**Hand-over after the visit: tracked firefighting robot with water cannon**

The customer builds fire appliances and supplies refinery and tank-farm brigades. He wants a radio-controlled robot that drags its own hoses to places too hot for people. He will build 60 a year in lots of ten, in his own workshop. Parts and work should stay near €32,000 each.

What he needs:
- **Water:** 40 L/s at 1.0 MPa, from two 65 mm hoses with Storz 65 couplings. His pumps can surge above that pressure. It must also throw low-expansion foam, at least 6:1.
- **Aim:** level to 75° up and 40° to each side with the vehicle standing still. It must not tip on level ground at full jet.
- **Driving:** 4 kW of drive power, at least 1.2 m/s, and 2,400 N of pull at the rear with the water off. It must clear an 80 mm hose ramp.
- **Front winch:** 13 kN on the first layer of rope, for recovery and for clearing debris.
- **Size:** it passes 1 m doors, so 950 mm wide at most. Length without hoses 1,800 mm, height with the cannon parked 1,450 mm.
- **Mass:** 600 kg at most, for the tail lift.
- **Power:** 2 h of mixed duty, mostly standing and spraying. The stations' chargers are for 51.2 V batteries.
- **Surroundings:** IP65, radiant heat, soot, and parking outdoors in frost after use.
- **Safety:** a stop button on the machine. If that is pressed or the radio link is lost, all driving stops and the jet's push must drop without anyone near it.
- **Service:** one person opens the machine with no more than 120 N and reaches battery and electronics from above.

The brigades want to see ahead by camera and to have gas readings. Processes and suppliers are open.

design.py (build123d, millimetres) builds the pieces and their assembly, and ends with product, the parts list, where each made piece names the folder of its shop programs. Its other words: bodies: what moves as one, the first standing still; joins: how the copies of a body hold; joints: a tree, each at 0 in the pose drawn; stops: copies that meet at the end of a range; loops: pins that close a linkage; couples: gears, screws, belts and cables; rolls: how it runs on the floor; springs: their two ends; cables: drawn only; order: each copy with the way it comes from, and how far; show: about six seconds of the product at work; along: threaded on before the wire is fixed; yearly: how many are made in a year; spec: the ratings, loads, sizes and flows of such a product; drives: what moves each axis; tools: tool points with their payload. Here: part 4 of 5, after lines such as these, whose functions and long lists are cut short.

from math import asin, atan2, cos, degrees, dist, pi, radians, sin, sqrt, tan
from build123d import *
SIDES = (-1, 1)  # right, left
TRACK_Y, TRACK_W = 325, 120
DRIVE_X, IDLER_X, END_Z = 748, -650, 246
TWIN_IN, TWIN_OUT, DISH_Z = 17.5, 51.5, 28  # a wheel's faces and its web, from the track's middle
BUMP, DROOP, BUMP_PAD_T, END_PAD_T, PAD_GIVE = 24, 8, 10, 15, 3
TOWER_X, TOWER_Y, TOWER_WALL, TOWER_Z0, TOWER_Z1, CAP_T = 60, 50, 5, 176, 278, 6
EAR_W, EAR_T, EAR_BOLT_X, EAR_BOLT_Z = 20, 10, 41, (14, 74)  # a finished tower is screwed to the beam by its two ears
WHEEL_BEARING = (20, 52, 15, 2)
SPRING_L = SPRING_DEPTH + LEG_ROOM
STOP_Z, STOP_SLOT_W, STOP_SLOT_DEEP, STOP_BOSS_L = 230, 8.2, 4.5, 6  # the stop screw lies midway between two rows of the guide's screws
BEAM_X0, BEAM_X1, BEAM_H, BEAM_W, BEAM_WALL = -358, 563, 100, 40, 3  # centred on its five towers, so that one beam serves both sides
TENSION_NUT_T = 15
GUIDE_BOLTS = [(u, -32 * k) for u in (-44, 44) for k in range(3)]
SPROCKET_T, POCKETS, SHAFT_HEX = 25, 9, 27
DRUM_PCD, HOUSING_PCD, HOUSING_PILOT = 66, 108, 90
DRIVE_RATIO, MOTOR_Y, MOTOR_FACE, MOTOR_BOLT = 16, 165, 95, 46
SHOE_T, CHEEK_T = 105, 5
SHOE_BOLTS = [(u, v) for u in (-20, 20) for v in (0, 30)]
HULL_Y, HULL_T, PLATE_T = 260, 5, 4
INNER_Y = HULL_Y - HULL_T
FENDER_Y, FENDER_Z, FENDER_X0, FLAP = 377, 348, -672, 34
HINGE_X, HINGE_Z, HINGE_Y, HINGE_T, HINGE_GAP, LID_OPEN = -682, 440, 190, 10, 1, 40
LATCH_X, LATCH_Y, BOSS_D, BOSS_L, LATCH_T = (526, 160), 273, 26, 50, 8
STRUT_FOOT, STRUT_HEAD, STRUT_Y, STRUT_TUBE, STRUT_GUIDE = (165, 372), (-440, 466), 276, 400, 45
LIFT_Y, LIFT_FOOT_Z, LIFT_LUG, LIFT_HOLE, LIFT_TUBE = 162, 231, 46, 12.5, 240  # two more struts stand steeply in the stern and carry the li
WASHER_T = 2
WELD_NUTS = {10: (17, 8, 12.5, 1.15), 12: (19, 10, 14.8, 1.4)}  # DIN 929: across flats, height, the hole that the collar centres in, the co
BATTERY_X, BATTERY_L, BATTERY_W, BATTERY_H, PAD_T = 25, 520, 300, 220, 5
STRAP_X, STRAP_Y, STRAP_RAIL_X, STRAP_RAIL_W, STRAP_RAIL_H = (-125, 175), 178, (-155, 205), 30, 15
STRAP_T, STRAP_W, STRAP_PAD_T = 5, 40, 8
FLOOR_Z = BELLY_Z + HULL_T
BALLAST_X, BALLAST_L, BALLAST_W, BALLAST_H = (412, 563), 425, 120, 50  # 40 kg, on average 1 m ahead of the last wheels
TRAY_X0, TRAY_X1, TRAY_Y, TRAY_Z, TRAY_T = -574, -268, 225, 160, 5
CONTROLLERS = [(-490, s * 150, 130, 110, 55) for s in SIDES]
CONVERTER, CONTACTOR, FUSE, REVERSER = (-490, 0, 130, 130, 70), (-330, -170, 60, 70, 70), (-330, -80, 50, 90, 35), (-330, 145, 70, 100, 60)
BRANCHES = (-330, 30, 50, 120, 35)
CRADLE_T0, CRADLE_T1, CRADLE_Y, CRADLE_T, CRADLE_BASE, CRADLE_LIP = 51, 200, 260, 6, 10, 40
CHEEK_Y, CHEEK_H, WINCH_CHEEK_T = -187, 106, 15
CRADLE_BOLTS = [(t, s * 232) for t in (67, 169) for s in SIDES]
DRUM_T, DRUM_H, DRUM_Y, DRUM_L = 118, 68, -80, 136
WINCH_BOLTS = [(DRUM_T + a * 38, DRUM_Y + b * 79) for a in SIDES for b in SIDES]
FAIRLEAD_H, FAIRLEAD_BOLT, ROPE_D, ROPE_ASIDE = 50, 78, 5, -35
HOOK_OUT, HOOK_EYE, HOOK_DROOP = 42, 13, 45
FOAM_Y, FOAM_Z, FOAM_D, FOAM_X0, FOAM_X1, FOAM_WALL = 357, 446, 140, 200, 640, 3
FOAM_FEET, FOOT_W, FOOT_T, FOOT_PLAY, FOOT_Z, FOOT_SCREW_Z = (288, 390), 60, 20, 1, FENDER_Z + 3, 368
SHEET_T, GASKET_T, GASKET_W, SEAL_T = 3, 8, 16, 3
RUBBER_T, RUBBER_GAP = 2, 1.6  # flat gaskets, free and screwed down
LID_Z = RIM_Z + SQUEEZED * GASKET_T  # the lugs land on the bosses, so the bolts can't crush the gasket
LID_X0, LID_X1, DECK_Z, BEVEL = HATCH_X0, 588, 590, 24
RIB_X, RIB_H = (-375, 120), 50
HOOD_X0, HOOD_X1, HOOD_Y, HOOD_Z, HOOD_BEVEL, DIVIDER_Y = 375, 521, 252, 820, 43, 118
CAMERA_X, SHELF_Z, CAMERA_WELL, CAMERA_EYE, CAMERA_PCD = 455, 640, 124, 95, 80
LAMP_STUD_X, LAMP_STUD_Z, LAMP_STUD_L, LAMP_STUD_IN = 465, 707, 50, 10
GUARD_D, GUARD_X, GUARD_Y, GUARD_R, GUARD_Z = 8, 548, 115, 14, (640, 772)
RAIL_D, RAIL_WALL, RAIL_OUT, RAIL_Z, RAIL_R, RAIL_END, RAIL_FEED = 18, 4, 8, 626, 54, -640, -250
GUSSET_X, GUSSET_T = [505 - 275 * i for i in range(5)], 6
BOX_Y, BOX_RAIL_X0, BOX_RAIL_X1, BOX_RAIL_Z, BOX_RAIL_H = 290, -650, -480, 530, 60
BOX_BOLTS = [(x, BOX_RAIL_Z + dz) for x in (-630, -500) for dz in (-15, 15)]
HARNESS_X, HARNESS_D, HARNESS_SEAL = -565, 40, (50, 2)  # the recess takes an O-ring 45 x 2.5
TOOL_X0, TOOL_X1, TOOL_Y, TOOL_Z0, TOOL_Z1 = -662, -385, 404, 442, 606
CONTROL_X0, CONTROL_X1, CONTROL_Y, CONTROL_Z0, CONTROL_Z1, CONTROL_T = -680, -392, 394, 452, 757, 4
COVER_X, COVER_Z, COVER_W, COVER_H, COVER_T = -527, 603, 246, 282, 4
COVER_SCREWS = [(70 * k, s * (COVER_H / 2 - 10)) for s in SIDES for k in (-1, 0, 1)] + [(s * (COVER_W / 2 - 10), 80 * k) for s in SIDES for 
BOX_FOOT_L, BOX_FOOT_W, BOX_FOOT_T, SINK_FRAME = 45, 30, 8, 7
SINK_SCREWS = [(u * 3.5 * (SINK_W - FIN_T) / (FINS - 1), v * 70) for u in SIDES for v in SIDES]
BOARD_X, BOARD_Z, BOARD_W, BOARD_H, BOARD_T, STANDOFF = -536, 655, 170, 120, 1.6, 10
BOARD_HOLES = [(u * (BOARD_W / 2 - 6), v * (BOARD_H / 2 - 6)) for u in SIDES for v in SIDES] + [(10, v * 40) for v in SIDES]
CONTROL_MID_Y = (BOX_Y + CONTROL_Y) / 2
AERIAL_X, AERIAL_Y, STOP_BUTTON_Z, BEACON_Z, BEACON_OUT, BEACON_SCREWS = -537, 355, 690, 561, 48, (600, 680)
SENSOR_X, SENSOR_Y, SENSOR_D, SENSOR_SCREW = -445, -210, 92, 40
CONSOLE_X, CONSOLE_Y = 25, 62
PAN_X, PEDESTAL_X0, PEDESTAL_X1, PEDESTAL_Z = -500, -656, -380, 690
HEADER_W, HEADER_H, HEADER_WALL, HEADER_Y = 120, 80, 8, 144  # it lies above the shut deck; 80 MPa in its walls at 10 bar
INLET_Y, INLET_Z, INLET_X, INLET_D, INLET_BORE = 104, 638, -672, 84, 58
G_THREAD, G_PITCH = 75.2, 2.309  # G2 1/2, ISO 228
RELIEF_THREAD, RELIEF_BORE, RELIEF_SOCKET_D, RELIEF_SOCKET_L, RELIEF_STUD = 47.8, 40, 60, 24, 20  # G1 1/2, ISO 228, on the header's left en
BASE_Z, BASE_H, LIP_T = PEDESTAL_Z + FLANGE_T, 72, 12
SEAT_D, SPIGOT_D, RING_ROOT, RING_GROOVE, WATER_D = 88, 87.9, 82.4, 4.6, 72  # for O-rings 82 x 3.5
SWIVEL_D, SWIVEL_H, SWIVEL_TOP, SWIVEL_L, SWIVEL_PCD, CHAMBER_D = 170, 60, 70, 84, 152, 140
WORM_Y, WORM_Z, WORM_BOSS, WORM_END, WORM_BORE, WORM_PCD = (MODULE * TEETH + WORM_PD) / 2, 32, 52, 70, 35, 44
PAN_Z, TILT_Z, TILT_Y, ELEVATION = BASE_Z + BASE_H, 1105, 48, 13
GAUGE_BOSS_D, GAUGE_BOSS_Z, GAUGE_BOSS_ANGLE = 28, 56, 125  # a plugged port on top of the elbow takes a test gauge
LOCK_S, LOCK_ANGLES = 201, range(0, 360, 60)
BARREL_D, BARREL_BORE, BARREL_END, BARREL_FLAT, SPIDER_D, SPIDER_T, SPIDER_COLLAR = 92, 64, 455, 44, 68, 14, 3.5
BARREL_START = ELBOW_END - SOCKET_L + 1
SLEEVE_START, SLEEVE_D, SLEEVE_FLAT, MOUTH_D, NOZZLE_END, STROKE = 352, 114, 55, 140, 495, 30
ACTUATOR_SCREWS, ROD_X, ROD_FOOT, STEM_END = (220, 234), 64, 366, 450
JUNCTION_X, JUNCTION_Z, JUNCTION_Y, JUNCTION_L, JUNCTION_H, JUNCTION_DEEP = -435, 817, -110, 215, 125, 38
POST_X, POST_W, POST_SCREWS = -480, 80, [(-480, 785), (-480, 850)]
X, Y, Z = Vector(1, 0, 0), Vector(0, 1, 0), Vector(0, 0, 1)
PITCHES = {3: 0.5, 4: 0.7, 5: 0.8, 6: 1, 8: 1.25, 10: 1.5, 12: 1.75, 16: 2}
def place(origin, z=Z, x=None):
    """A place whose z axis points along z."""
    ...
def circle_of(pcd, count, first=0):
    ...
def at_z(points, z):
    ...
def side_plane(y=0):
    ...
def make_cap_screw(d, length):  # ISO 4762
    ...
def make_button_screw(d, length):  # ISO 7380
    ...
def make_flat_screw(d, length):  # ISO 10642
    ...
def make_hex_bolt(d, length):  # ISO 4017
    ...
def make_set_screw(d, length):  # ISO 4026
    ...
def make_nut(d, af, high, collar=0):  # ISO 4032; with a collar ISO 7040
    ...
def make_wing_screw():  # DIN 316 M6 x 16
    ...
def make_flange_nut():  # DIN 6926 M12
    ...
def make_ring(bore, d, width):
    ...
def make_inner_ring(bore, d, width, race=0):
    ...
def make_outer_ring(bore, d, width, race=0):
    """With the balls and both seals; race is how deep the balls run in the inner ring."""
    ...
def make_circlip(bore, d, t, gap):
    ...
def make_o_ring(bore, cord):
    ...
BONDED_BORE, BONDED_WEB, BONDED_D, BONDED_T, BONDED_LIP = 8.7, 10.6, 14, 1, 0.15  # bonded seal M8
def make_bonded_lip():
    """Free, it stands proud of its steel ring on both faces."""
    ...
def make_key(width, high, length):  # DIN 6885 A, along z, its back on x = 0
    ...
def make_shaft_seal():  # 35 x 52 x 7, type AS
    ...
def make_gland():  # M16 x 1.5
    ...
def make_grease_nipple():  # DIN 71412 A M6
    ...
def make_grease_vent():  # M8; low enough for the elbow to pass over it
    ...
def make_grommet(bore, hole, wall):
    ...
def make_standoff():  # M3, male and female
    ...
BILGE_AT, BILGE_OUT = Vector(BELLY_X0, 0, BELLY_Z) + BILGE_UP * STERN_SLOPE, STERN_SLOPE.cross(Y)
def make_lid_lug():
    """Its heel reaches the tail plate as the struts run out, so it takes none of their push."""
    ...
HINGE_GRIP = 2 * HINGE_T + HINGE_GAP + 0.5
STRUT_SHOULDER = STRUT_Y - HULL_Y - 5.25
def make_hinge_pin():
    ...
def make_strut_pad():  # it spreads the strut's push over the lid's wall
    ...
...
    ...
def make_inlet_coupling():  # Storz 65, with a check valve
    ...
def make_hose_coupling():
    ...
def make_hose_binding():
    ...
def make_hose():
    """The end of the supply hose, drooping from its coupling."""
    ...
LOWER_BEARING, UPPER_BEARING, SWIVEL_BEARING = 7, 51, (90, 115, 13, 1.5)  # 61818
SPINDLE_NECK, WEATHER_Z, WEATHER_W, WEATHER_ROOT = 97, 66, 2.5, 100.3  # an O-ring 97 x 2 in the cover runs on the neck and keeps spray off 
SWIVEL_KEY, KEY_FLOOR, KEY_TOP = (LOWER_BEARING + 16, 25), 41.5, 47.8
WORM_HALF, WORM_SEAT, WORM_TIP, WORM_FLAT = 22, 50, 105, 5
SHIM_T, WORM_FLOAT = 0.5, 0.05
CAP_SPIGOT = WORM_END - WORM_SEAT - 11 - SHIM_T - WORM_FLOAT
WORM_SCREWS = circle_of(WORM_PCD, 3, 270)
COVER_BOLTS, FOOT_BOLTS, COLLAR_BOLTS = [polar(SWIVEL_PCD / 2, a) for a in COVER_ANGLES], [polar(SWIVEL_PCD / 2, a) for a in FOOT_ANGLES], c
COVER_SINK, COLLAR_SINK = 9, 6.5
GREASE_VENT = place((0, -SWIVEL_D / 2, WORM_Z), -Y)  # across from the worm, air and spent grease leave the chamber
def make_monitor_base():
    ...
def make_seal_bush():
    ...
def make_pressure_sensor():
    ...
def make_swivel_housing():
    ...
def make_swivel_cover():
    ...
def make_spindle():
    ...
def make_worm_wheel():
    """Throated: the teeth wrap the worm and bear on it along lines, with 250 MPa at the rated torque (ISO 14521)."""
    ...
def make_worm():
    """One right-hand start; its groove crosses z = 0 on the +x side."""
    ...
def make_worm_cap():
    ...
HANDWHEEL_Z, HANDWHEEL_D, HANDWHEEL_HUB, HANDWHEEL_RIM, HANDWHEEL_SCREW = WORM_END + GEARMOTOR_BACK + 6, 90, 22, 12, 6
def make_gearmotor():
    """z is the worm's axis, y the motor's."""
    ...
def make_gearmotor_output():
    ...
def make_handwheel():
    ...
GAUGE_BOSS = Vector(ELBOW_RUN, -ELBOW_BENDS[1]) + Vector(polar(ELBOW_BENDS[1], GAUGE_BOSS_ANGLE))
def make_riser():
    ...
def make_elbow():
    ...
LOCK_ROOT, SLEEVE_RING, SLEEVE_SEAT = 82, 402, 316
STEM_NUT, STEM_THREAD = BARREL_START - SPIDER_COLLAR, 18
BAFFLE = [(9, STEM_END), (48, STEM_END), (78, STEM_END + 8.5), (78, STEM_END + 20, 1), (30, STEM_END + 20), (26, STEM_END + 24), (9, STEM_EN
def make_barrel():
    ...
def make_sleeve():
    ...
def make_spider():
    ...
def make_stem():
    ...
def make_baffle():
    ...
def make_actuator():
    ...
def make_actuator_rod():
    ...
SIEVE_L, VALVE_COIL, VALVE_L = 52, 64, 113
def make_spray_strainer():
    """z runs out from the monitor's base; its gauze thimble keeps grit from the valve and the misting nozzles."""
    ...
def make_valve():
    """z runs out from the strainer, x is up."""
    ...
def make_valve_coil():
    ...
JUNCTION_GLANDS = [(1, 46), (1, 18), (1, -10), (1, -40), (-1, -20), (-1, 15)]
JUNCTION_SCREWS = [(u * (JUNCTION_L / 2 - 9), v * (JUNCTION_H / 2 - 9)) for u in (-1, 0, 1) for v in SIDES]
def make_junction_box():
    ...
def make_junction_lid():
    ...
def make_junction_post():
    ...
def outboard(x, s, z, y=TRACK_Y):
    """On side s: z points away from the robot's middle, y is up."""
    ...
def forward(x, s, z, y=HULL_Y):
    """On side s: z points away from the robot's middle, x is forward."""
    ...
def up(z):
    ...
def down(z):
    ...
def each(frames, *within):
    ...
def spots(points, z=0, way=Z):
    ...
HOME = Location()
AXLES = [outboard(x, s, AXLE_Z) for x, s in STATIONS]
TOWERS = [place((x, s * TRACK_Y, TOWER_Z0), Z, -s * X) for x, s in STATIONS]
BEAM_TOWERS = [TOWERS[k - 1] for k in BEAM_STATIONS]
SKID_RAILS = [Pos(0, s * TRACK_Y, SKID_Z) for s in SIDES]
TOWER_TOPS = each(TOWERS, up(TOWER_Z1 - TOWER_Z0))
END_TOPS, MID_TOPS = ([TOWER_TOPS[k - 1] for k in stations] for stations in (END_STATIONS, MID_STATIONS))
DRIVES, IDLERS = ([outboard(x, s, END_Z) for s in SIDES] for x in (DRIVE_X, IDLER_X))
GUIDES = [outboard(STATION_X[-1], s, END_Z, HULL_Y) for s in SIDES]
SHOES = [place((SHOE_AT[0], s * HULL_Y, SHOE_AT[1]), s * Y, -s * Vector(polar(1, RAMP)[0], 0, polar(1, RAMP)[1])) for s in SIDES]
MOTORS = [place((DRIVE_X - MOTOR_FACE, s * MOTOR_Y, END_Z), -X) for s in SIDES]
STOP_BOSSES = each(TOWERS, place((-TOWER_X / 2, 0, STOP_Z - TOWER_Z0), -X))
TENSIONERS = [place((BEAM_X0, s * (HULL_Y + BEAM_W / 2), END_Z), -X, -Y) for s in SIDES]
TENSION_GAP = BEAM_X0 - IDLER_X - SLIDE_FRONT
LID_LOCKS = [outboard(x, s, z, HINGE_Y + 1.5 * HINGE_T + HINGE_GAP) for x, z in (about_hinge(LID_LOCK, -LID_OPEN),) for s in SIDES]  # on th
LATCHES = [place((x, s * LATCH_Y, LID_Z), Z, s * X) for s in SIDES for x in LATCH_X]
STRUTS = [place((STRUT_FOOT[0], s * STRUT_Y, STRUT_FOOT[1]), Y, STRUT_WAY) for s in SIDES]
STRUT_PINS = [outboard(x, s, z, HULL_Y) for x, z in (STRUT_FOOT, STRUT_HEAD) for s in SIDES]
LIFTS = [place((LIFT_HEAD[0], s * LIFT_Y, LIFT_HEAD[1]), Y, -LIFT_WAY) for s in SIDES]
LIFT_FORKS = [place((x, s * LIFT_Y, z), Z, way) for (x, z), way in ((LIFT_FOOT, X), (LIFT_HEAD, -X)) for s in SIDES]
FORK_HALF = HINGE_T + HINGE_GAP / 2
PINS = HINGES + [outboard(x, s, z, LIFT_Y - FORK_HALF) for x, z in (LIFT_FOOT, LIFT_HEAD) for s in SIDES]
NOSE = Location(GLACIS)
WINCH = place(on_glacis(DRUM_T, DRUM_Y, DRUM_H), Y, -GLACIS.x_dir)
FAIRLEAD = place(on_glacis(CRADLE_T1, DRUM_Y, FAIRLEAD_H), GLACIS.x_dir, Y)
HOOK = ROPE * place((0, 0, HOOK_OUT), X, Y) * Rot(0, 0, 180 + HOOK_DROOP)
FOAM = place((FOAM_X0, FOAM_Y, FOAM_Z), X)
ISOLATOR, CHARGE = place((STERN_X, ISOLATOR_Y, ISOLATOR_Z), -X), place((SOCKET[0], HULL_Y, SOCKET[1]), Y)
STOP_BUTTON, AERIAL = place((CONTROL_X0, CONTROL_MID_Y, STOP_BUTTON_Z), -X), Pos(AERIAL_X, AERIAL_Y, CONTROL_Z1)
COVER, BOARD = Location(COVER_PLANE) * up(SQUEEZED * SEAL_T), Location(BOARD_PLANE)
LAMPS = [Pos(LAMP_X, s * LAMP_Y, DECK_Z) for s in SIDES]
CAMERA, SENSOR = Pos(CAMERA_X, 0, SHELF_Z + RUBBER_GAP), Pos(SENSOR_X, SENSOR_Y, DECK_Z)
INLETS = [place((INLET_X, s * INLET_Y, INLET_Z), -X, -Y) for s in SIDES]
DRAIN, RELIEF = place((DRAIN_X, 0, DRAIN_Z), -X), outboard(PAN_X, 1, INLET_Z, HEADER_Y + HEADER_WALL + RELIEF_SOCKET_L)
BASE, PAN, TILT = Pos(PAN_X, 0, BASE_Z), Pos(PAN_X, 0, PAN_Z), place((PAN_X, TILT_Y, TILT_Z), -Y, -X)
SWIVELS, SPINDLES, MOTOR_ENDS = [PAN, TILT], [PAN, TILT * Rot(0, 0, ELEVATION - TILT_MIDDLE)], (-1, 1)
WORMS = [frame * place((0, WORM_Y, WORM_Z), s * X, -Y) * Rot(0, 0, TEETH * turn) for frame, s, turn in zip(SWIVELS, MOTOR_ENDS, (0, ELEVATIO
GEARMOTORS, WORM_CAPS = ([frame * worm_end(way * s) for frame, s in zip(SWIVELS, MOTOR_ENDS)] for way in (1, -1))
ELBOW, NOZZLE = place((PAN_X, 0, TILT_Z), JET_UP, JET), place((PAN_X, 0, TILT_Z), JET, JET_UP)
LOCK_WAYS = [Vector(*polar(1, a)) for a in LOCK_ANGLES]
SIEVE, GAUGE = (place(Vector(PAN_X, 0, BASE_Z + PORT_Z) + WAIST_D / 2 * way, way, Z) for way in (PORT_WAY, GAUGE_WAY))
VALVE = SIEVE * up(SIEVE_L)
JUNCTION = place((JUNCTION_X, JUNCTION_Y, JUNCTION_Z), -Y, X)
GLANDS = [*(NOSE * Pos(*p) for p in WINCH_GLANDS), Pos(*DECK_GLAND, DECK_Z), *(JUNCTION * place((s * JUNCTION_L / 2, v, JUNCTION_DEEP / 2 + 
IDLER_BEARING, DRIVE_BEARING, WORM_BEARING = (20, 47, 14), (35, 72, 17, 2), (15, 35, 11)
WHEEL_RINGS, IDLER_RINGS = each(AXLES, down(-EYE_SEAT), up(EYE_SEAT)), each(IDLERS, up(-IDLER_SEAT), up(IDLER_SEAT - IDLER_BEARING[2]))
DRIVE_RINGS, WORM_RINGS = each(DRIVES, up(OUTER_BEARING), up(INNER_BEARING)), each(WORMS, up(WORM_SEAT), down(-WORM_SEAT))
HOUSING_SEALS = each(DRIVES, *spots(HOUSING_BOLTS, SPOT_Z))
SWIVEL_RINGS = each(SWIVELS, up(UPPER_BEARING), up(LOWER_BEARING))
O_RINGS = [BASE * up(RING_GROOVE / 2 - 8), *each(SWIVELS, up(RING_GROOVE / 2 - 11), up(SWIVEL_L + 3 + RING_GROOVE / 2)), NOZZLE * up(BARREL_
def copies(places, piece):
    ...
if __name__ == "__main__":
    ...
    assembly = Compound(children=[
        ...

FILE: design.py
        *copies(each(BEAM_TOWERS, *(place((s * EAR_BOLT_X, TOWER_Y / 2 - EAR_T, z), -Y) for s in SIDES for z in EAR_BOLT_Z)), make_cap_screw(8, 20)),  # Tower screw
        *copies(TOWER_TOPS, make_tower_cap()),  # Tower cap
        *copies(each(TOWER_TOPS, up(CAP_T)), make_cap_pad()),  # Cap pad
        *copies(SKID_RAILS, make_skid_rail()),  # Skid rail
        *copies(each(SKID_RAILS, *(Pos(p) for p in SKID_SCREWS)), make_flat_screw(6, 10)),  # Skid screw
        *copies(each(MID_TOPS, up(-BUMP_PAD_T)), make_bump_pad()),  # Bump pad
        *copies(each(END_TOPS, up(-END_PAD_T)), make_end_pad()),  # End pad
        *copies(TOWERS, make_liner()),  # Liner
        *copies(each(MID_TOPS, up(-SPRING_L)), make_spring()),  # Spring
        *copies(each(END_TOPS, up(-SPRING_L)), make_end_spring()),  # End spring
        *copies(STOP_BOSSES, make_stop_boss()),  # Stop boss
        *copies(each(STOP_BOSSES, up(STOP_BOSS_L)), make_cap_screw(8, 20)),  # Stop screw
        *copies(AXLES, make_leg()),  # Leg
        *copies(WHEEL_RINGS, make_outer_ring(*WHEEL_BEARING)),  # Wheel bearing outer
        *copies(WHEEL_RINGS, make_inner_ring(*WHEEL_BEARING)),  # Wheel bearing inner
        *copies(each(AXLES, down(-EYE_CLIP), up(EYE_CLIP)), make_circlip(45.6, EYE_GROOVE_D, EYE_CLIP_T, 9)),  # Leg circlip
        *copies(AXLES, make_wheel_spacer()),  # Wheel spacer
        *copies(AXLES, make_axle()),  # Axle
        *copies(each(AXLES, down(0), up(0)), make_road_wheel()),  # Road wheel
        *copies(each(AXLES, down(0), up(0)), make_tyre()),  # Tyre
        *copies(each(AXLES, up(WEB_OUT)), make_ring(*AXLE_WASHER)),  # Axle washer
        *copies(each(AXLES, up(NUT_Z)) + each(IDLERS, up(IDLER_SEAT)), make_flange_nut()),  # Axle nut
        *copies([forward(IDLER_X, s, END_Z) for s in SIDES], make_tension_slide()),  # Tension slide
        *copies(IDLERS, make_idler_stub()),  # Idler stub
        *copies(GUIDES, make_tension_guide()),  # Tension guide
        *copies(each(GUIDES, *spots(GUIDE_BOLTS, BEAM_W)), make_cap_screw(10, 55)),  # Guide screw
        *copies([NOSE * place(p, -X) for p in FAIRLEAD_SCREWS], make_nut(10, 16, 8.4, 3)),  # Lock nut
        *copies(each(TENSIONERS, up(TENSION_GAP - 10)), make_hex_bolt(16, 80)),  # Tension bolt
        *copies(each(TENSIONERS, up(TENSION_NUT_T)), make_nut(16, 24, 14.8)),  # Tension nut
        *copies(IDLERS, make_idler()),  # Idler
        *copies(IDLER_RINGS, make_outer_ring(*IDLER_BEARING)),  # Idler bearing outer
        *copies(IDLER_RINGS, make_inner_ring(*IDLER_BEARING)),  # Idler bearing inner
        *copies(IDLERS, make_idler_spacer()),  # Idler spacer
        *copies(each(IDLERS, up(IDLER_SEAT)), make_circlip(40.7, 49.5, 1.75, 8)),  # Idler circlip
        *copies(SHOES, make_ramp_shoe()),  # Ramp shoe
        *copies(each(SHOES, up(SHOE_T)), make_shoe_cheek()),  # Shoe cheek
        *copies(each(SHOES, *spots(SHOE_BOLTS, SHOE_T + CHEEK_T)), make_hex_bolt(10, 130)),  # Shoe bolt
        *copies(DRIVES, make_drive_housing()),  # Drive housing
        *copies(each(DRIVES, up(WALL_Z + HULL_RING_DEEP / 2)), make_o_ring(HULL_RING, 2)),  # Hull ring
        *copies(HOUSING_SEALS, make_ring(BONDED_WEB, BONDED_D, BONDED_T)),  # Bonded seal ring
        *copies(HOUSING_SEALS, make_bonded_lip()),  # Bonded seal lip
        *copies(each(HOUSING_SEALS, up(BONDED_T)), make_button_screw(8, 25)),  # Housing screw
        *copies(each(DRIVES, down(DRIVE_NOSE)), make_shaft_seal()),  # Shaft seal
        *copies(DRIVE_RINGS, make_outer_ring(*DRIVE_BEARING)),  # Drive bearing outer
        *copies(DRIVE_RINGS, make_inner_ring(*DRIVE_BEARING)),  # Drive bearing inner
        *copies(each(DRIVES, up(INNER_BEARING - 2.5)), make_circlip(62.2, 75, 2.5, 12)),  # Drive circlip
        *copies(DRIVES, make_drive_shaft()),  # Drive shaft
        *copies(each(DRIVES, Pos(DRIVE_KEY_FLOOR, 0, DRIVE_KEY[0])), make_key(8, 7, DRIVE_KEY[1])),  # Drive key
        *copies(DRIVES, make_sprocket()),  # Sprocket
        *copies(each(DRIVES, down(0) * Rot(0, 0, 30), up(0)), make_drive_drum()),  # Drive drum
        *copies(each(DRIVES, *spots(circle_of(DRUM_PCD, 6), DISH_Z)), make_cap_screw(8, 55)),  # Drum screw
        *copies(each(DRIVES, up(SPROCKET_T / 2)), make_end_washer()),  # End washer
        *copies(each(DRIVES, up(SPROCKET_T / 2 + 6)), make_cap_screw(10, 25)),  # End screw
        *copies([forward(DRIVE_X, s, END_Z, INNER_Y) for s in SIDES], make_reducer_case()),  # Reducer case
        *copies([outboard(DRIVE_X, s, END_Z, INNER_Y) for s in SIDES], make_reducer_output()),  # Reducer output
        *copies(MOTORS, make_reducer_input()),  # Reducer input
        *copies(MOTORS, make_drive_motor()),  # Drive motor
        *copies(MOTORS, make_drive_rotor()),  # Drive rotor
        *copies(each(MOTORS, *spots(MOTOR_BOLTS, 12)), make_cap_screw(8, 25)),  # Motor screw
        *copies([Location(side_plane(s * TRACK_Y)) for s in SIDES], make_track()),  # Track
        *copies([Pos(0, s * STRAP_Y, FLOOR_Z) for s in SIDES], make_strap_rail()),  # Strap rail
        *copies([Pos(x, 0, FLOOR_Z) for x in BALLAST_X], make_ballast()),  # Ballast
        Pos(BATTERY_X, 0, FLOOR_Z) * make_battery_pad(),  # Battery pad-1
        HOME * make_battery(),  # Battery-1
        *copies([Pos(x, 0, BATTERY_TOP) for x in STRAP_X], make_strap_pad()),  # Strap pad
        *copies([Pos(x, 0, 0) for x in STRAP_X], make_battery_strap()),  # Battery strap
        *copies([Pos(x, s * STRAP_Y, FLOOR_Z + STRAP_RAIL_H + STRAP_T) for x in STRAP_X for s in SIDES], make_cap_screw(8, 16)),  # Strap screw
        HOME * make_tray(),  # Tray-1
        *copies([Pos(*unit[:2], TRAY_Z) for unit in CONTROLLERS], make_tray_unit(CONTROLLERS[0], 5)),  # Motor controller
        Pos(*CONVERTER[:2], TRAY_Z) * make_tray_unit(CONVERTER, 4),  # Converter-1
        Pos(*CONTACTOR[:2], TRAY_Z) * make_tray_unit(CONTACTOR, 3),  # Main contactor-1
        Pos(*FUSE[:2], TRAY_Z) * make_tray_unit(FUSE, 2),  # Main fuse-1
        Pos(*REVERSER[:2], TRAY_Z) * make_tray_unit(REVERSER, 5),  # Winch controller-1
        Pos(*BRANCHES[:2], TRAY_Z) * make_tray_unit(BRANCHES, 8),  # Branch fuses-1
        *copies(spots(TRAY_SCREWS, TRAY_Z + 4), make_cap_screw(5, 10)),  # Tray screw
        ISOLATOR * make_isolator(),  # Isolator-1
        NOSE * make_winch_base(),  # Winch base-1
        NOSE * Pos(0, CHEEK_Y) * make_winch_cheek(),  # Winch cheek-1
        NOSE * make_fairlead_plate(),  # Fairlead plate-1
        WINCH * make_winch_body(),  # Winch-1
        WINCH * make_winch_drum(),  # Winch drum-1
        *copies(each([NOSE], *spots(WINCH_BOLTS, 0, -Z)), make_flat_screw(8, 20)),  # Winch screw
        FAIRLEAD * make_fairlead(),  # Fairlead-1
        *copies([FAIRLEAD * Pos(s * FAIRLEAD_BOLT, 0, 14) for s in SIDES], make_cap_screw(10, 35)),  # Fairlead screw
        HOOK * Pos(0, (ROPE_D - HOOK_EYE) / 2) * make_winch_hook(),  # Winch hook-1
        *copies(each([NOSE], *spots(CRADLE_BOLTS, CRADLE_BASE)) + each(LATCHES, up(LATCH_T)), make_ring(10.5, 20, WASHER_T)),  # Washer
        *copies(each([NOSE], *spots(CRADLE_BOLTS, CRADLE_BASE + WASHER_T)), make_hex_bolt(10, 30)),  # Cradle bolt
        up(FENDER_Z - PLATE_T) * make_foam_shelf(),  # Foam shelf-1
        Pos(0, FOAM_Y - FOOT_PLAY / 2, 0) * make_foam_cradle(),  # Foam cradle-1
        FOAM * up(FOAM_START) * make_foam_tube(),  # Foam barrel-1
        FOAM * make_foam_collar(),  # Foam collar-1
        *copies([FOAM * place(way * FOAM_RIM / 2 + TUBE_SCREW_Z * Z, way) for way in TUBE_SCREWS], make_button_screw(5, 10)),  # Foam tube screw
        *copies([FOAM * place(way * (MOUTH_D / 2 + 8.3) + CLAMP_Z * Z, way) for way in FOAM_CLAMPS], make_set_screw(6, 8)),  # Foam clamp screw
        *copies([Pos(x, FOAM_Y, 0) for x in FOAM_FEET], make_foam_foot()),  # Foam foot
        *copies([place((x, FOAM_Y + FOOT_W / 2 + SHEET_T, FOOT_SCREW_Z), Y, Z) for x in FOAM_FEET], make_wing_screw()),  # Foam screw
        HOME * make_lid_shell(),  # Lid shell-1
        HOME * make_lid_front(),  # Lid front-1
        Pos(LID_X0, 0, 0) * make_lid_back(),  # Lid back-1
        up(LID_Z) * make_lid_rim(),  # Lid rim-1
        *copies([Pos(x, 0, 0) for x in RIB_X], make_lid_rib()),  # Lid rib
        *copies([Pos(0, s * (HINGE_Y + HINGE_T + HINGE_GAP), 0) for s in SIDES], make_lid_lug()),  # Lid lug
        *copies(each(LID_LOCKS, up(15.5)), make_set_screw(10, 25)),  # Lid lock screw
        *copies(LID_LOCKS, make_nut(10, 16, 5)),  # Lid lock nut
        *copies([Pos(0, s * (HINGE_Y + HINGE_T + HINGE_GAP), 0) for s in SIDES], make_hinge_web()),  # Hinge web
        *copies(PINS, make_hinge_pin()),  # Hinge pin
        *copies(each(PINS, up(HINGE_GRIP)), make_circlip(9, 18.5, 1.1, 7.6)),  # Hinge clip
        *copies(LATCHES, make_latch_lug()),  # Latch lug
        *copies(each(LATCHES, up(LATCH_T + WASHER_T)), make_cap_screw(10, 25)),  # Latch screw
        *copies([outboard(STRUT_HEAD[0], s, STRUT_HEAD[1], HULL_Y - SHEET_T - CAP_T) for s in SIDES], make_strut_pad()),  # Strut pad
        *copies(STRUTS, make_strut_tube(22, 10, 8, STRUT_TUBE)),  # Strut tube
        *copies(STRUTS, make_strut_rod(10, 8, STRUT_TUBE, STRUT_L, STRUT_OUT)),  # Strut rod
        *copies(each(LIFT_FORKS, *(Pos(0, s * (FORK_HALF - HULL_T / 2), 0) for s in SIDES)), make_lift_lug()),  # Lift lug
        *copies(LIFTS, make_strut_tube(28, 14, 12, LIFT_TUBE)),  # Lift strut tube
        *copies(LIFTS, make_strut_rod(14, 12, LIFT_TUBE, LIFT_L, LIFT_OUT)),  # Lift strut rod
        *copies(each(STRUT_PINS, up(STRUT_SHOULDER + 10.5)), make_circlip(6, 12, 0.7, 5.2)),  # Strut clip
        HOME * make_hood(),  # Hood-1
        Pos(HOOD_X0, 0, 0) * make_hood_back(),  # Hood back-1
        HOME * make_hood_strip(),  # Hood strip-1
        *copies([Pos(*p) * up(SHEET_T) for p in STRIP_SCREWS], make_cap_screw(5, 10)),  # Strip screw
        *copies([Pos(0, s * DIVIDER_Y, 0) for s in SIDES], make_divider()),  # Divider
        HOME * make_camera_shelf(),  # Camera shelf-1
        *copies([Pos(0, s * (DIVIDER_Y - SHEET_T), 0) for s in SIDES], make_shelf_ear()),  # Shelf ear
        HOME * make_guard_hoop(),  # Guard hoop-1
        *copies([way(z) for way in (down, up) for z in GUARD_Z], make_guard_bar()),  # Guard bar
        *copies([place((HOOD_X1, s * (GUARD_Y + 1), GUARD_TOP - GUARD_R - 4), X) for s in SIDES], make_guard_stay()),  # Guard stay
        *copies([place((x, s * HULL_Y, 0), Z, s * Y) for s in SIDES for x in GUSSET_X if s < 0 or x > RAIL_FEED] + [Pos(LID_X1, 0, 0)], make_gusset()),  # Gusset
        HOME * make_spray_rail(),  # Spray rail-1
        *copies([place(point + way * RAIL_D / 2, way) for point, way in SPRAYS], make_spray_nozzle()),  # Spray nozzle
        *copies([place(RAIL_PATH[-1], -X), DRAIN, place(BILGE_AT, BILGE_OUT), ELBOW * Pos(GAUGE_BOSS + GAUGE_BOSS_Z * Z)], make_rail_plug()),  # Plug
        place(RAIL_PATH[0], -X, Z) * make_rail_elbow(),  # Rail elbow-1
        *copies(LAMPS, make_lamp()),  # Lamp
        *copies(LAMPS, make_lamp_lens()),  # Lamp lens
        *copies(each(LAMPS, down(-SHEET_T)), make_cap_screw(8, 16)),  # Lamp screw
        *copies(each(LAMPS, *(place(tap, s * Y) * up(LAMP_STUD_L - LAMP_STUD_IN) for s, tap in zip(SIDES, LAMP_TAPS))), make_set_screw(5, LAMP_STUD_L)),  # Lamp stud
        *copies(each(LAMPS, Pos(-LAMP_WAY, 0, 0)), make_grommet(6.2, GROMMET_D, SHEET_T)),  # Grommet
        CAMERA * up(-RUBBER_GAP) * make_camera_gasket(),  # Camera gasket-1
        CAMERA * make_camera_base(),  # Camera base-1
        CAMERA * make_camera_head(),  # Camera head-1
        CAMERA * Pos(8, 0, CAMERA_EYE) * make_camera_eye(),  # Camera eye-1
        *copies(each([CAMERA], *spots(circle_of(CAMERA_PCD, 4, 45), -RUBBER_GAP - SHEET_T, -Z)) + each([SENSOR], *spots([(s * SENSOR_SCREW, 0) for s in SIDES], -SHEET_T, -Z))
                + [place((CONTROL_X1 - CONTROL_T, CONTROL_MID_Y, z), -X) for z in BEACON_SCREWS], make_cap_screw(5, 14)),  # Fitting screw
        SENSOR * make_gas_sensor(),  # Gas sensor-1
        SENSOR * make_sensor_cover(),  # Sensor cover-1
        Pos(CONSOLE_X, CONSOLE_Y, DECK_Z) * make_console(),  # Console-1
        CHARGE * make_charge_socket(),  # Charge socket-1
        *copies([way(BOX_RAIL_Z) * Pos(0, (BOX_Y + HULL_Y) / 2, 0) for way in (down, up)], make_box_rail()),  # Box rail
        place((HARNESS_X, BOX_Y - HARNESS_SEAL[1] / 2, BOX_RAIL_Z), Y) * make_o_ring(45, 2.5),  # Harness ring-1
        *copies([place((x, s * (BOX_Y + t), z), s * Y) for s, t in zip(SIDES, (SHEET_T, CONTROL_T)) for x, z in BOX_BOLTS], make_cap_screw(6, 16)),  # Box screw
        HOME * make_tool_box_wrap(),  # Tool box wall-1
        HOME * make_tool_box_back(),  # Tool box back-1
        Pos(TOOL_X1, 0, 0) * make_tool_box_pad(),  # Tool box pad-1
        HOME * make_control_box_wrap(),  # Control box wall-1

        HOME * make_control_box_back(),  # Control box back-1
        *copies([Pos(x, CONTROL_Y - CONTROL_T, CONTROL_Z0 - BOX_FOOT_T) for x in (CONTROL_X0 + 30, CONTROL_X1 - 30)], make_box_foot()),  # Box foot
        Location(COVER_PLANE) * make_cover_gasket(),  # Cover gasket-1
        COVER * make_control_cover(),  # Control cover-1
        *copies(each([COVER], *spots(COVER_SCREWS, COVER_T)), make_button_screw(4, 12)),  # Cover screw
        COVER * Pos(*SINK_AT, COVER_T) * make_heat_sink(),  # Heat sink-1
        COVER * Pos(*SINK_AT, COVER_T) * make_sink_frame(),  # Sink frame-1
        COVER * Pos(*SINK_AT) * make_radio(),  # Radio-1
        *copies(each([COVER * Pos(*SINK_AT)], *spots(SINK_SCREWS, -3, -Z)), make_cap_screw(4, 12)),  # Radio screw
        *copies(each([BOARD], *spots(BOARD_HOLES)), make_standoff()),  # Standoff
        BOARD * up(STANDOFF) * make_control_board(),  # Control board-1
        *copies(each([BOARD], *spots(BOARD_HOLES, STANDOFF + BOARD_T)), make_cap_screw(3, 6)),  # Board screw
        AERIAL * make_aerial(),  # Aerial-1
        AERIAL * down(-CONTROL_T) * make_nut(12, 18, 6),  # Aerial nut-1
        STOP_BUTTON * make_stop_button(),  # Stop button-1
        *copies([ISOLATOR * down(-HULL_T), CHARGE * down(-SHEET_T), STOP_BUTTON * down(-CONTROL_T)], make_nut(22, 27, 6)),  # Panel nut
        Pos(CONTROL_X1, CONTROL_MID_Y, 0) * make_beacon_gasket(),  # Beacon gasket-1
        Pos(CONTROL_X1 + RUBBER_GAP + BEACON_OUT, CONTROL_MID_Y, BEACON_Z) * make_beacon(),  # Beacon-1
        HOME * make_pedestal(),  # Pedestal-1
        Pos(PEDESTAL_X1 - PLATE_T, 0, 0) * make_pedestal_front(),  # Pedestal front-1
        Pos(PEDESTAL_X0, 0, 0) * make_pedestal_back(),  # Pedestal back-1
        Pos(PAN_X, 0, INLET_Z) * make_header(),  # Header-1
        outboard(PAN_X, -1, INLET_Z, HEADER_Y) * make_header_cap(),  # Header cap-1
        outboard(PAN_X, 1, INLET_Z, HEADER_Y) * make_relief_cap(),  # Relief cap-1
        RELIEF * make_relief_socket(),  # Relief socket-1
        RELIEF * make_relief_valve(),  # Relief valve-1
        DRAIN * make_drain(),  # Drain-1
        *copies(each(INLETS, up(-INLET_L)), make_inlet()),  # Inlet
        *copies(each(INLETS, up(-INLET_DEEP)), make_inlet_strainer()),  # Inlet strainer
        *copies(each(INLETS, up(-INLET_DEEP)), make_ring(INLET_BORE, 74, 3.8)),  # Inlet gasket
        Pos(PAN_X, 0, PEDESTAL_Z) * make_seat_flange(),  # Seat flange-1
        *copies(INLETS, make_inlet_coupling()),  # Inlet coupling
        INLETS[0] * up(56) * make_hose_coupling(),  # Hose coupling-1
        INLETS[0] * up(100) * make_hose(),  # Hose-1
        INLETS[0] * up(104) * make_hose_binding(),  # Hose binding-1
        BASE * make_monitor_base(),  # Monitor base-1
        *copies(each([BASE], *spots(FLANGE_BOLTS, LIP_T)), make_hex_bolt(16, 30)),  # Flange bolt
        *copies(O_RINGS, make_o_ring(82, 3.5)),  # Water ring
        *copies(SWIVELS, make_seal_bush()),  # Seal bush
        *copies(SWIVELS, make_swivel_housing()),  # Swivel housing
        *copies(SWIVELS, make_swivel_cover()),  # Swivel cover
        *copies(each(SWIVELS, up(WEATHER_Z + WEATHER_W / 2)), make_o_ring(SPINDLE_NECK, 2)),  # Weather ring
        *copies(each(SWIVELS, *spots(COVER_BOLTS, COVER_SINK, -Z)), make_cap_screw(6, 60)),  # Swivel screw
        *copies(each(SWIVELS, *spots(FOOT_BOLTS, -LIP_T, -Z)), make_cap_screw(6, 25)),  # Foot screw
        *copies(SWIVEL_RINGS, make_outer_ring(*SWIVEL_BEARING)),  # Swivel bearing outer
        *copies(SWIVEL_RINGS, make_inner_ring(*SWIVEL_BEARING)),  # Swivel bearing inner
        *copies(SPINDLES, make_spindle()),  # Spindle
        *copies(each(SPINDLES, up(LOWER_BEARING - 3)), make_circlip(86.5, 97, 3, 14)),  # Spindle circlip
        *copies(each(SPINDLES, Pos(KEY_FLOOR, 0, SWIVEL_KEY[0])), make_key(6, 6, SWIVEL_KEY[1])),  # Spindle key
        *copies(each(SPINDLES, *spots(COLLAR_BOLTS, SWIVEL_L - LIP_T + COLLAR_SINK, -Z)), make_cap_screw(6, 16)),  # Collar screw
        *copies(SPINDLES, make_worm_wheel()),  # Worm wheel
        *copies(WORMS, make_worm()),  # Worm
        *copies(WORM_RINGS, make_outer_ring(*WORM_BEARING)),  # Worm bearing outer
        *copies(WORM_RINGS, make_inner_ring(*WORM_BEARING)),  # Worm bearing inner
        *copies(each(WORM_CAPS, down(-CAP_SPIGOT)), make_ring(25, WORM_BORE - 0.1, SHIM_T)),  # Worm shim
        *copies(WORM_CAPS, make_worm_cap()),  # Worm cap
        *copies(each(WORM_CAPS, *spots(WORM_SCREWS, 6)), make_cap_screw(4, 16)),  # Worm cap screw
        *copies(each(WORM_CAPS, up(6)), make_grease_nipple()),  # Grease nipple
        *copies(each(SWIVELS, GREASE_VENT), make_grease_vent()),  # Grease vent
        *copies(GEARMOTORS, make_gearmotor()),  # Gearmotor
        *copies(WORMS, make_gearmotor_output()),  # Gearmotor output
        *copies(each(GEARMOTORS, *spots(WORM_SCREWS, 20)), make_cap_screw(4, 30)),  # Gearmotor screw
        *copies(each(WORMS, up(HANDWHEEL_Z)), make_handwheel()),  # Handwheel
        *copies(each(WORMS, place((WORM_FLAT + 8, 0, HANDWHEEL_Z + HANDWHEEL_SCREW), X)), make_set_screw(6, 8)),  # Handwheel screw
        place((PAN_X, 0, PAN_Z + SWIVEL_L), X, Y) * make_riser(),  # Riser-1
        ELBOW * make_elbow(),  # Elbow-1
        *copies([NOZZLE * place(way * (LOCK_ROOT / 2 + 16) + LOCK_S * Z, way) for way in LOCK_WAYS], make_set_screw(8, 16)),  # Lock screw
        NOZZLE * make_barrel(),  # Barrel-1
        NOZZLE * up(BARREL_START) * make_spider(),  # Spider-1
        NOZZLE * make_stem(),  # Stem-1
        NOZZLE * down(STEM_NUT) * make_nut(12, 18, 10.8, 3.6),  # Stem nut-1
        NOZZLE * make_baffle(),  # Baffle-1
        NOZZLE * up(BAFFLE[-1][1]) * make_hex_bolt(8, 40),  # Baffle bolt-1
        NOZZLE * up(SLEEVE_RING + RING_GROOVE / 2) * make_o_ring(86, 3.5),  # Sleeve ring-1
        NOZZLE * make_sleeve(),  # Sleeve-1
        NOZZLE * make_actuator(),  # Actuator-1
        NOZZLE * make_actuator_rod(),  # Actuator rod-1
        *copies([NOZZLE * place((BARREL_FLAT + 6, 0, s), X) for s in ACTUATOR_SCREWS], make_cap_screw(5, 12)),  # Actuator screw
        NOZZLE * place((SLEEVE_FLAT + 18, 0, ROD_FOOT), X) * make_cap_screw(5, 25),  # Rod screw-1
        SIEVE * make_spray_strainer(),  # Spray strainer-1
        VALVE * make_valve(),  # Spray valve-1
        VALVE * make_valve_coil(),  # Valve coil-1
        VALVE * place((90, 0, VALVE_COIL), X) * make_nut(12, 18, 6),  # Coil nut-1
        GAUGE * make_pressure_sensor(),  # Pressure sensor-1
        Pos(0, JUNCTION_Y, 0) * make_junction_post(),  # Junction post-1
        JUNCTION * make_junction_box(),  # Junction box-1
        JUNCTION * up(JUNCTION_DEEP) * make_junction_lid(),  # Junction lid-1
        *copies([place((x, JUNCTION_Y + HULL_T, z), Y) for x, z in POST_SCREWS], make_cap_screw(6, 12)),  # Post screw
        *copies(each([JUNCTION], *spots(JUNCTION_SCREWS, JUNCTION_DEEP + 4)), make_button_screw(4, 12)),  # Junction screw
        *copies(GLANDS, make_gland()),  # Gland
        *copies(each(GLANDS[:2], down(-PLATE_T)) + each([GLANDS[2], SENSOR], down(-SHEET_T)), make_nut(16, 22, 4)),  # Gland nut
    ])


# ================================================================ the product
STEEL, C45, STAINLESS, ALLOY, CAST, POM = "mild steel S235", "steel C45", "stainless steel 304", "aluminium 6061-T6", "aluminium A356", "acetal (POM)"
RED, BLACK, SILVER, ZINC, DARK, RUBBER = "#d4202a paint", "black paint", "aluminium", "zinc steel", "blackened steel", "#3a322c rubber"
HANDS, WETTED = ("right", "left"), {"material": "stainless steel A2", "finish": "stainless steel"}


def xyz(v):
    return [round(c, 4) for c in Vector(v)]


def at(frame, x=0, y=0, z=0):
    return (frame * Pos(x, y, z)).position


def axis(frame, way=Z):
    return at(frame, *way) - frame.position


def n(name, first, last=0):
    """Copies first to last."""
    return [f"{name}-{k}" for k in range(first, max(first, last) + 1)]


def nth(k, *names):
    """The k-th set of copies; a name with a count has so many in each set."""
    sets = [name if isinstance(name, tuple) else (name, 1) for name in names]
    return [copy for name, count in sets for copy in n(name, (k - 1) * count + 1, k * count)]


def made(material, finish, *names, **more):
    return {name: {"folder": name.lower().replace(" ", "_"), "material": material, "finish": finish, **more} for name in names}


def standard(size, *names, **more):
    return {name: {"bought": size, **more} for name in names}


def unit(title, finish, material, grams, threads=(), **more):
    return {"bought": title, "finish": finish, "material": material, "grams": grams, **({"threads": list(threads)} if threads else {}), **more}


def thread(d, starts, way, depth, male=False, pitch=0):
    return [{"male": male, "d": d, "pitch": pitch or PITCHES[d], "from": xyz(start), "to": xyz(Vector(start) + depth * way)} for start in starts]


def stud(d, length, pitch=0):
    return thread(d, [(0, 0, 0)], -Z, length, True, pitch)


REDUCER = "right-angle planetary reducer 16:1, frame 115, keyed hollow output 30, 250 N m"
MOTOR = "brushless motor 48 V 2.5 kW 3000 rpm, frame 115, with spring-applied brake and encoder"
GEARMOTOR = "right-angle geared motor 24 V 60 W 100 rpm 4 N m, hollow output 12 with a second shaft end, with multi-turn absolute encoder, IP67"
WINCH_UNIT = "electric winch 13 kN with motor 48 V 1 kW, planetary 153:1, load brake and 15 m of 5 mm wire rope"
CAMERA_UNIT = "pan-tilt camera with two servo motors 24 V 20 W, IP67"
ACTUATOR = "linear actuator 24 V 60 W 500 N, 50 mm/s, stroke 30, with holding brake and limit switches, IP67"
BONDED_SEAL = "bonded seal M8, 8.7 x 14 x 1, nitrile, 400 bar"
STRUT, LIFT_STRUT = "gas spring 10/22, stroke 270, 200 N, oil-damped, with eyes", "gas spring 14/28, stroke 200, 1600 N, oil-damped both ways, with eyes"
LAMP, VALVE_UNIT, JUNCTION_UNIT = "LED work lamp 24 V 27 W, IP67", "2/2 valve body, 16 bar, with its nipples", "junction box 215 x 125 x 42 with terminal strip, IP66"
STORZ = "Storz 65 coupling, 2.5 inch BSP male, with check valve, and its hose end"

PIECES = {
    **made(STEEL, BLACK, "Belly", "Hull side", "Bulkhead", "Side beam", "Nut bar", "Tension plate", "Tower", "Tower ear", "Tower cap", "Cap pad", "Skid rail", "Stop boss", "Tension guide", "Tension cover", "Shoe cheek", "Ballast", "Strap rail", "Battery strap", "Tray", "Lift lug",
           "Winch base", "Winch cheek", "Fairlead plate", "Road wheel", "Idler", "Drive drum", "Drive housing"),
    **made(STEEL, RED, "Coaming", "Tail plate", "Fender", "Glacis", "Port cover", "Hatch rim", "Tow bar", "Tow eye", "Hull lug", "Latch boss", "Strut pin", "Strut pad", "Foam cradle", "Lid shell", "Lid front", "Lid back", "Lid rim", "Lid rib", "Lid lug",
           "Latch lug", "Hood", "Hood back", "Divider", "Camera shelf", "Shelf ear", "Guard hoop", "Guard bar", "Guard stay", "Gusset", "Box rail", "Tool box wall", "Tool box back", "Control box wall", "Control box back",
           "Pedestal", "Pedestal front", "Pedestal back", "Junction post", "Hinge web", "Hood strip", "Foam shelf"),
    **made(STAINLESS, RED, "Spray rail", "Header", "Header cap", "Relief cap", "Relief socket", "Drain", "Inlet", "Seat flange", "Spindle"),
    **made(STAINLESS, "stainless steel", "Hinge pin", "Spider", "Seal bush"),
    **made(STAINLESS, "stainless steel", "Stem", threads=thread(12, [(0, 0, STEM_NUT - STEM_THREAD)], Z, STEM_THREAD + 4, True)),
    **made(C45, BLACK, "Leg", "Sprocket"),
    **made(C45, ZINC, "End washer", "Idler spacer", "Wheel spacer"),
    **made("structural steel S355", BLACK, "Tension slide", "Idler stub"),
    **made(C45, ZINC, "Axle", threads=thread(12, [(0, 0, NUT_Z)], Z, AXLE_THREAD, True)),
    **made("alloy steel 42CrMo4", ZINC, "Drive shaft"),
    **made("alloy steel 42CrMo4", "steel", "Worm"),
    **made("phosphor bronze", "bronze", "Worm wheel"),
    **made("spring steel", DARK, "Spring", "End spring"),
    **made(ALLOY, RED, "Monitor base", "Swivel cover", "Worm cap", "Sensor cover"),
    **made(ALLOY, "black anodised", "Barrel", "Sleeve", "Baffle"),
    **made(ALLOY, BLACK, "Foam barrel", "Foam collar", "Foam foot"),
    **made("aluminium 5052-H32", SILVER, "Control cover", "Sink frame"),
    **made("aluminium 6063-T6", SILVER, "Heat sink"),
    **made(CAST, RED, "Swivel housing", "Riser", "Elbow"),
    **made(POM, "black plastic", "Liner", "Ramp shoe"),
    **made("rubber NR", RUBBER, "Tyre", "Bump pad", "End pad"),
    **made("foam", "black rubber", "Hatch gasket", "Cover gasket", "Port gasket", "Strap pad"),  # closed-cell EPDM
    **made("rubber EPDM", "black rubber", "Battery pad", "Camera gasket", "Beacon gasket", "Box foot"),
    **made("rubber EPDM", "#d4202a rubber", "Tool box pad"),
    **made("FR4", "green", "Control board"),
    # every screw without a lock nut or a patch goes in with thread locker, and every thread that holds water or passes a wall with sealant; the joins don't name them
    **standard("ISO4762 M3x6", "Board screw"),
    **standard("ISO4762 M4x12", "Radio screw"),
    **standard("ISO4762 M4x16", "Worm cap screw"),
    **standard("ISO4762 M4x30", "Gearmotor screw"),
    **standard("ISO4762 M5x10", "Tray screw", "Strip screw"),
    **standard("ISO4762 M5x12", "Actuator screw"),
    **standard("ISO4762 M5x14", "Fitting screw"),
    **standard("ISO4762 M5x25", "Rod screw"),
    **standard("ISO4762 M6x12", "Post screw"),
    **standard("ISO4762 M6x16", "Box screw", "Collar screw"),
    **standard("ISO4762 M6x25", "Foot screw"),
    **standard("ISO4762 M6x60", "Swivel screw"),
    **standard("ISO4762 M8x16", "Strap screw", "Lamp screw"),
    **standard("ISO4762 M8x20", "Stop screw", "Tower screw"),
    **standard("ISO4762 M8x25", "Motor screw"),
    **standard("ISO4762 M8x55", "Drum screw"),
    **standard("ISO4762 M10x25", "End screw", "Latch screw", finish=ZINC),
    **standard("ISO4762 M10x35", "Fairlead screw"),
    **standard("ISO4762 M10x55", "Guide screw", finish=ZINC),
    **standard("ISO7380 M4x10", "Port screw"),
    **standard("ISO7380 M4x12", "Junction screw", "Cover screw", finish=ZINC),
    **standard("ISO7380 M5x10", "Tension cover screw", "Foam tube screw"),
    **standard("ISO7380 M8x25", "Housing screw"),
    **standard("ISO10642 M6x10", "Skid screw"),
    **standard("ISO10642 M8x20", "Winch screw"),
    **standard("ISO4017 M8x40", "Baffle bolt", **WETTED),
    **standard("ISO7040 M12", "Stem nut", **WETTED),
    **standard("ISO4017 M10x30", "Cradle bolt"),
    **standard("ISO4017 M10x130", "Shoe bolt"),
    **standard("ISO4017 M16x30", "Flange bolt"),
    **standard("ISO4017 M16x80", "Tension bolt"),
    **standard("ISO4026 M6x8", "Foam clamp screw", "Handwheel screw", **WETTED),
    **standard("ISO4026 M8x16", "Lock screw", **WETTED),
    **standard("ISO4035 M10", "Lid lock nut", material="steel", finish="steel"),
    **standard("ISO4032 M12", "Eye nut"),
    **standard("ISO4032 M16", "Tension nut"),
    **standard("ISO4035 M12", "Aerial nut", "Coil nut"),
    **standard("ISO7040 M10", "Lock nut"),
    **standard("ISO7089 M10", "Washer"),
    **standard("DIN6799 6", "Strut clip"),
    **standard("DIN6799 9", "Hinge clip"),
    **standard("BEARING 6204", "Idler bearing inner", "Idler bearing outer"),
    **standard("BEARING 6202", "Worm bearing inner", "Worm bearing outer"),
    **standard("ORING 45x2.5", "Harness ring"),
    **standard("ORING 82x3.5", "Water ring"),
    **standard("ORING 86x3.5", "Sleeve ring"),
    **standard("ORING 97x2", "Weather ring"),
    **standard("ORING 120x2", "Hull ring"),
    **standard("GLAND M16", "Gland", material="brass", finish="chrome"),
    "Wheel bearing inner": unit("ball bearing 6304-2RS", "steel", "bearing steel", 40),
    "Wheel bearing outer": unit("ball bearing 6304-2RS", "steel", "bearing steel", 105),
    "Drive bearing inner": unit("ball bearing 6207-2RS", "steel", "bearing steel", 90),
    "Drive bearing outer": unit("ball bearing 6207-2RS", "steel", "bearing steel", 200),
    "Swivel bearing inner": unit("ball bearing 61818-2RS", "steel", "bearing steel", 110),
    "Swivel bearing outer": unit("ball bearing 61818-2RS", "steel", "bearing steel", 170),
    "Worm shim": unit("shim ring 25 x 35 x 0.5, steel, DIN 988", "steel", "steel", 1.85),
    "Bonded seal ring": unit(BONDED_SEAL, ZINC, "steel", 0.5),
    "Bonded seal lip": unit(BONDED_SEAL, "black rubber", "rubber NBR", 0.04),
    "Leg circlip": unit("bore circlip DIN 472 52 x 2, groove 55 x 2.15", DARK, "spring steel", 8, flexible=True),
    "Idler circlip": unit("bore circlip DIN 472 47 x 1.75, groove 49.5 x 1.85", DARK, "spring steel", 6, flexible=True),
    "Drive circlip": unit("bore circlip DIN 472 72 x 2.5, groove 75 x 2.65", DARK, "spring steel", 18, flexible=True),
    "Spindle circlip": unit("shaft snap ring 90 x 3, groove 86.5 x 3.15", DARK, "spring steel", 34, flexible=True),
    "Drive key": unit("parallel key DIN 6885 A 8 x 7 x 45", "steel", C45, 19),
    "Spindle key": unit("parallel key DIN 6885 A 6 x 6 x 25", "steel", C45, 7),
    "Shaft seal": unit("rotary shaft seal 35 x 52 x 7, type AS, nbr", "black rubber", "rubber NBR", 14),
    "Axle washer": unit("hardened washer DIN 6340, 13 x 35 x 5", ZINC, "steel", 32),
    "Axle nut": unit("flange lock nut M12 with nylon insert, DIN 6926", ZINC, "steel", 25, thread(12, [(0, 0, 0)], Z, 12)),
    **{name: unit(f"hexagon weld nut M{d}, DIN 929", "steel", "steel", grams, thread(d, [(0, 0, -WELD_NUTS[d][3])], Z, WELD_NUTS[d][1])) for name, d, grams in (("Weld nut", 10, 10), ("Eye weld nut", 12, 14))},
    "Foam screw": unit("wing screw M6 x 16, DIN 316, zinc steel", ZINC, "steel", 14, stud(6, 16)),
    "Lamp stud": unit("stud M5 x 50 with hexagon socket", "stainless steel", "stainless steel A2", 6, stud(5, LAMP_STUD_L)),
    "Lid lock screw": unit("set screw M10 x 25 with hexagon socket and nylon patch, A2-70", "stainless steel", "stainless steel A2", 14, stud(10, 25)),
    "Handwheel": unit("spoked handwheel 90, bore 12 with flat, polished", SILVER, "aluminium", 110, thread(6, [(13, 0, HANDWHEEL_SCREW)], -X, 8)),
    "Eye bolt": unit("eye bolt DIN580 M12, 340 kg, steel C15E, painted", RED, "steel", 163, stud(12, 20.5)),
    "Panel nut": unit("panel nut M22 x 1.5", "black plastic", "PA6", 3, thread(22, [(0, 0, 0)], Z, 6, pitch=1.5)),
    "Grommet": unit("grommet for a 12 hole in 3 sheet", "black rubber", "rubber EPDM", 1),
    "Bulkhead grommet": unit("grommet for a 60 hole in 4 sheet", "black rubber", "rubber EPDM", 14),
    "Inlet gasket": unit("flat gasket 74 x 58 x 3.8 for 2.5 inch BSP, EPDM", "black rubber", "rubber EPDM", 5),
    "Gland nut": unit("gland lock nut M16 x 1.5", "chrome", "brass", 7, thread(16, [(0, 0, 0)], Z, 4, pitch=1.5)),
    "Grease nipple": unit("straight grease nipple M6 x 1", ZINC, "steel", 3, stud(6, 5.5)),
    "Grease vent": unit("grease relief vent M8, with cap", ZINC, "steel", 20, stud(8, 8)),
    "Standoff": unit("hexagon standoff M3 x 10, male and female", "brass", "brass", 2, stud(3, 4) + thread(3, [(0, 0, STANDOFF)], -Z, 7)),
    "Track": unit("endless rubber track belt 120 wide, 67 fabric-faced drive lugs at 50.5 pitch, steel cords, flame-retardant", RUBBER, "rubber", 9000),
    "Reducer case": unit(REDUCER, "grey paint", "cast iron", 10500, thread(8, at_z(circle_of(HOUSING_PCD, 6), 0), -Z, 14) + thread(8, [(-MOTOR_FACE, u, REDUCER_IN + v) for u, v in MOTOR_BOLTS], X, 18)),
    "Reducer output": unit(REDUCER, "steel", "steel", 1500),
    "Reducer input": unit(REDUCER, "steel", "steel", 400),
    "Drive motor": unit(MOTOR, BLACK, "steel", 8000),
    "Drive rotor": unit(MOTOR, "steel", "steel", 2700),
    "Battery": unit("LiFePO4 battery 51.2 V 100 Ah with protection board and thermistors", "dark grey paint", "steel", 45000),
    "Motor controller": unit("brushless motor controller 48 V 65 A, 120 A peak, with CAN, precharge and brake output", SILVER, "aluminium", 1400),
    "Converter": unit("DC-DC converter 48 V to 24 V 600 W, current-limited", SILVER, "aluminium", 1500),
    "Main contactor": unit("DC contactor 200 A, coil 24 V", "black plastic", "PA6", 550),
    "Main fuse": unit("fuse 150 A 80 V in its holder", "black plastic", "PA6", 180),
    "Branch fuses": unit("fuse block 80 V with fuses of 50 A, 25 A, 20 A and 15 A and a minus stud", "black plastic", "PA6", 260),
    "Winch controller": unit("reversing DC motor controller 48 V with soft start, limited to 40 A, control inputs 24 V", SILVER, "aluminium", 650),
    "Isolator": unit("battery isolator switch 250 A", "#d4202a plastic", "PA6", 140, stud(22, 16, 1.5)),
    "Charge socket": unit("charging socket 58 V 20 A with cap, IP67", "stainless steel", "stainless steel", 60, stud(22, 14, 1.5)),
    "Stop button": unit("emergency stop button 22 mm, 40 mm head, twist release, 2 NC", "#d4202a plastic", "PA6", 60, stud(22, 14, 1.5)),
    "Winch": unit(WINCH_UNIT, BLACK, "steel", 7600, thread(8, [(DRUM_T - t, CRADLE_BASE - DRUM_H, y - DRUM_Y) for t, y in WINCH_BOLTS], Y, 18)),
    "Winch drum": unit(WINCH_UNIT, "steel", "steel", 3000),
    "Fairlead": unit("roller fairlead for 5 mm rope", BLACK, "steel", 1400),
    "Winch hook": unit("forged eye hook for 5 mm rope, 15 kN, yellow zinc", "brass", "steel", 110),
    "Strut tube": unit(STRUT, BLACK, "steel", 520),
    "Strut rod": unit(STRUT, "chrome", "steel", 220),
    "Lift strut tube": unit(LIFT_STRUT, BLACK, "steel", 560),
    "Lift strut rod": unit(LIFT_STRUT, "chrome", "steel", 360),
    "Spray nozzle": unit("misting nozzle M6, bore 1.2", "stainless steel", "stainless steel", 12, stud(6, 4)),
    "Plug": unit("hexagon plug M14 x 1.5", "stainless steel", "stainless steel", 40, stud(14, 10, 1.5)),
    "Rail elbow": unit("hose elbow M14 x 1.5", "stainless steel", "stainless steel", 90, stud(14, 10, 1.5)),
    "Lamp": unit(LAMP, BLACK, "aluminium", 620, thread(8, [(0, 0, 0)], Z, 16) + [t for s, tap in zip(SIDES, LAMP_TAPS) for t in thread(5, [tap], -s * Y, LAMP_STUD_IN + 2)]),
    "Lamp lens": unit(LAMP, "white plastic", "PC", 45),
    "Camera base": unit(CAMERA_UNIT, SILVER, "aluminium", 600, thread(5, at_z(circle_of(CAMERA_PCD, 4, 45), 0), Z, 12)),
    "Camera head": unit(CAMERA_UNIT, SILVER, "aluminium", 900),
    "Camera eye": unit(CAMERA_UNIT, "grey paint", "aluminium", 500),
    "Gas sensor": unit("gas and temperature sensor 24 V, RS-485", "stainless steel", "stainless steel", 320, stud(16, 10, 1.5)),
    "Pressure sensor": unit("pressure transmitter 0 to 25 bar, 24 V, RS-485, M16 x 1.5, IP67", "stainless steel", "stainless steel", 110, stud(16, 12, 1.5)),
    "Console": unit("radio remote console with two joysticks, screen and its own battery", "black plastic", "ABS", 3200),
    "Radio": unit("data and video radio 24 V 10 W", SILVER, "aluminium", 380),
    "Aerial": unit("whip aerial with spring base", "black plastic", "steel", 110, stud(12, 14)),
    "Beacon": unit("alarm beacon with sounder 24 V 5 W, IP66", "stainless steel", "stainless steel", 900, thread(5, [(-BEACON_OUT, 0, z - BEACON_Z) for z in BEACON_SCREWS], X, 12)),
    "Inlet coupling": unit(STORZ, SILVER, "aluminium", 620, stud(G_THREAD, 24, G_PITCH)),
    "Inlet strainer": unit("cone strainer for 2.5 inch BSP, slots 3 wide", "stainless steel", "stainless steel", 105),
    "Spray strainer": unit("in-line strainer M16 x 1.5, male and female, gauze 0.5, 16 bar", "stainless steel", "stainless steel", 110, stud(16, 12, 1.5) + thread(16, [(0, 0, SIEVE_L)], -Z, 14, pitch=1.5)),
    "Relief valve": unit("spring-loaded relief valve DN40, 1.5 inch BSP male, opens at 10.5 bar, 30 L/s at 11.5 bar", "brass", "brass", 1900, stud(RELIEF_THREAD, RELIEF_STUD, G_PITCH)),
    "Hose coupling": unit(STORZ, SILVER, "aluminium", 480),
    "Hose": unit("fire hose 65", "#d8545a fabric", "rubber", 150),
    "Hose binding": unit("crimp sleeve for hose 65", "black rubber", "steel", 120),
    "Gearmotor": unit(GEARMOTOR, RED, "aluminium", 2100),
    "Gearmotor output": unit(GEARMOTOR, "steel", "steel", 120),
    "Actuator": unit(ACTUATOR, SILVER, "aluminium", 620),
    "Actuator rod": unit(ACTUATOR, "stainless steel", "stainless steel", 90),
    "Spray valve": unit(VALVE_UNIT, "stainless steel", "stainless steel", 660, stud(16, 12, 1.5) + thread(12, [(90, 0, VALVE_COIL)], X, 8, True)),
    "Valve coil": unit("solenoid coil 24 V 8 W, IP65", "black plastic", "PA6", 210),
    "Junction box": unit(JUNCTION_UNIT, RED, "aluminium", 950, thread(6, [(x - JUNCTION_X, z - JUNCTION_Z, 0) for x, z in POST_SCREWS], Z, 8) + thread(4, at_z(JUNCTION_SCREWS, JUNCTION_DEEP), -Z, 12)
                         + [t for s, v in JUNCTION_GLANDS for t in thread(16, [(s * JUNCTION_L / 2, v, JUNCTION_DEEP / 2 + 2)], -s * X, 6, pitch=1.5)]),
    "Junction lid": unit(JUNCTION_UNIT, RED, "aluminium", 290),
}

# ---------------------------------------------------------------- what moves as one
HOOD_COPIES = [*nth(1, "Hood", "Hood back", ("Divider", 2), "Camera shelf", ("Shelf ear", 2), "Guard hoop", ("Guard bar", 4), ("Guard stay", 2))]
SWIVEL_FIXED = ("Seal bush", "Swivel housing", "Swivel cover", "Weather ring", ("Swivel screw", 6), ("Foot screw", 6), ("Swivel bearing outer", 2), ("Worm bearing outer", 2), "Worm shim", "Worm cap", ("Worm cap screw", 3),
                "Grease nipple", "Grease vent", "Gearmotor", ("Gearmotor screw", 3))
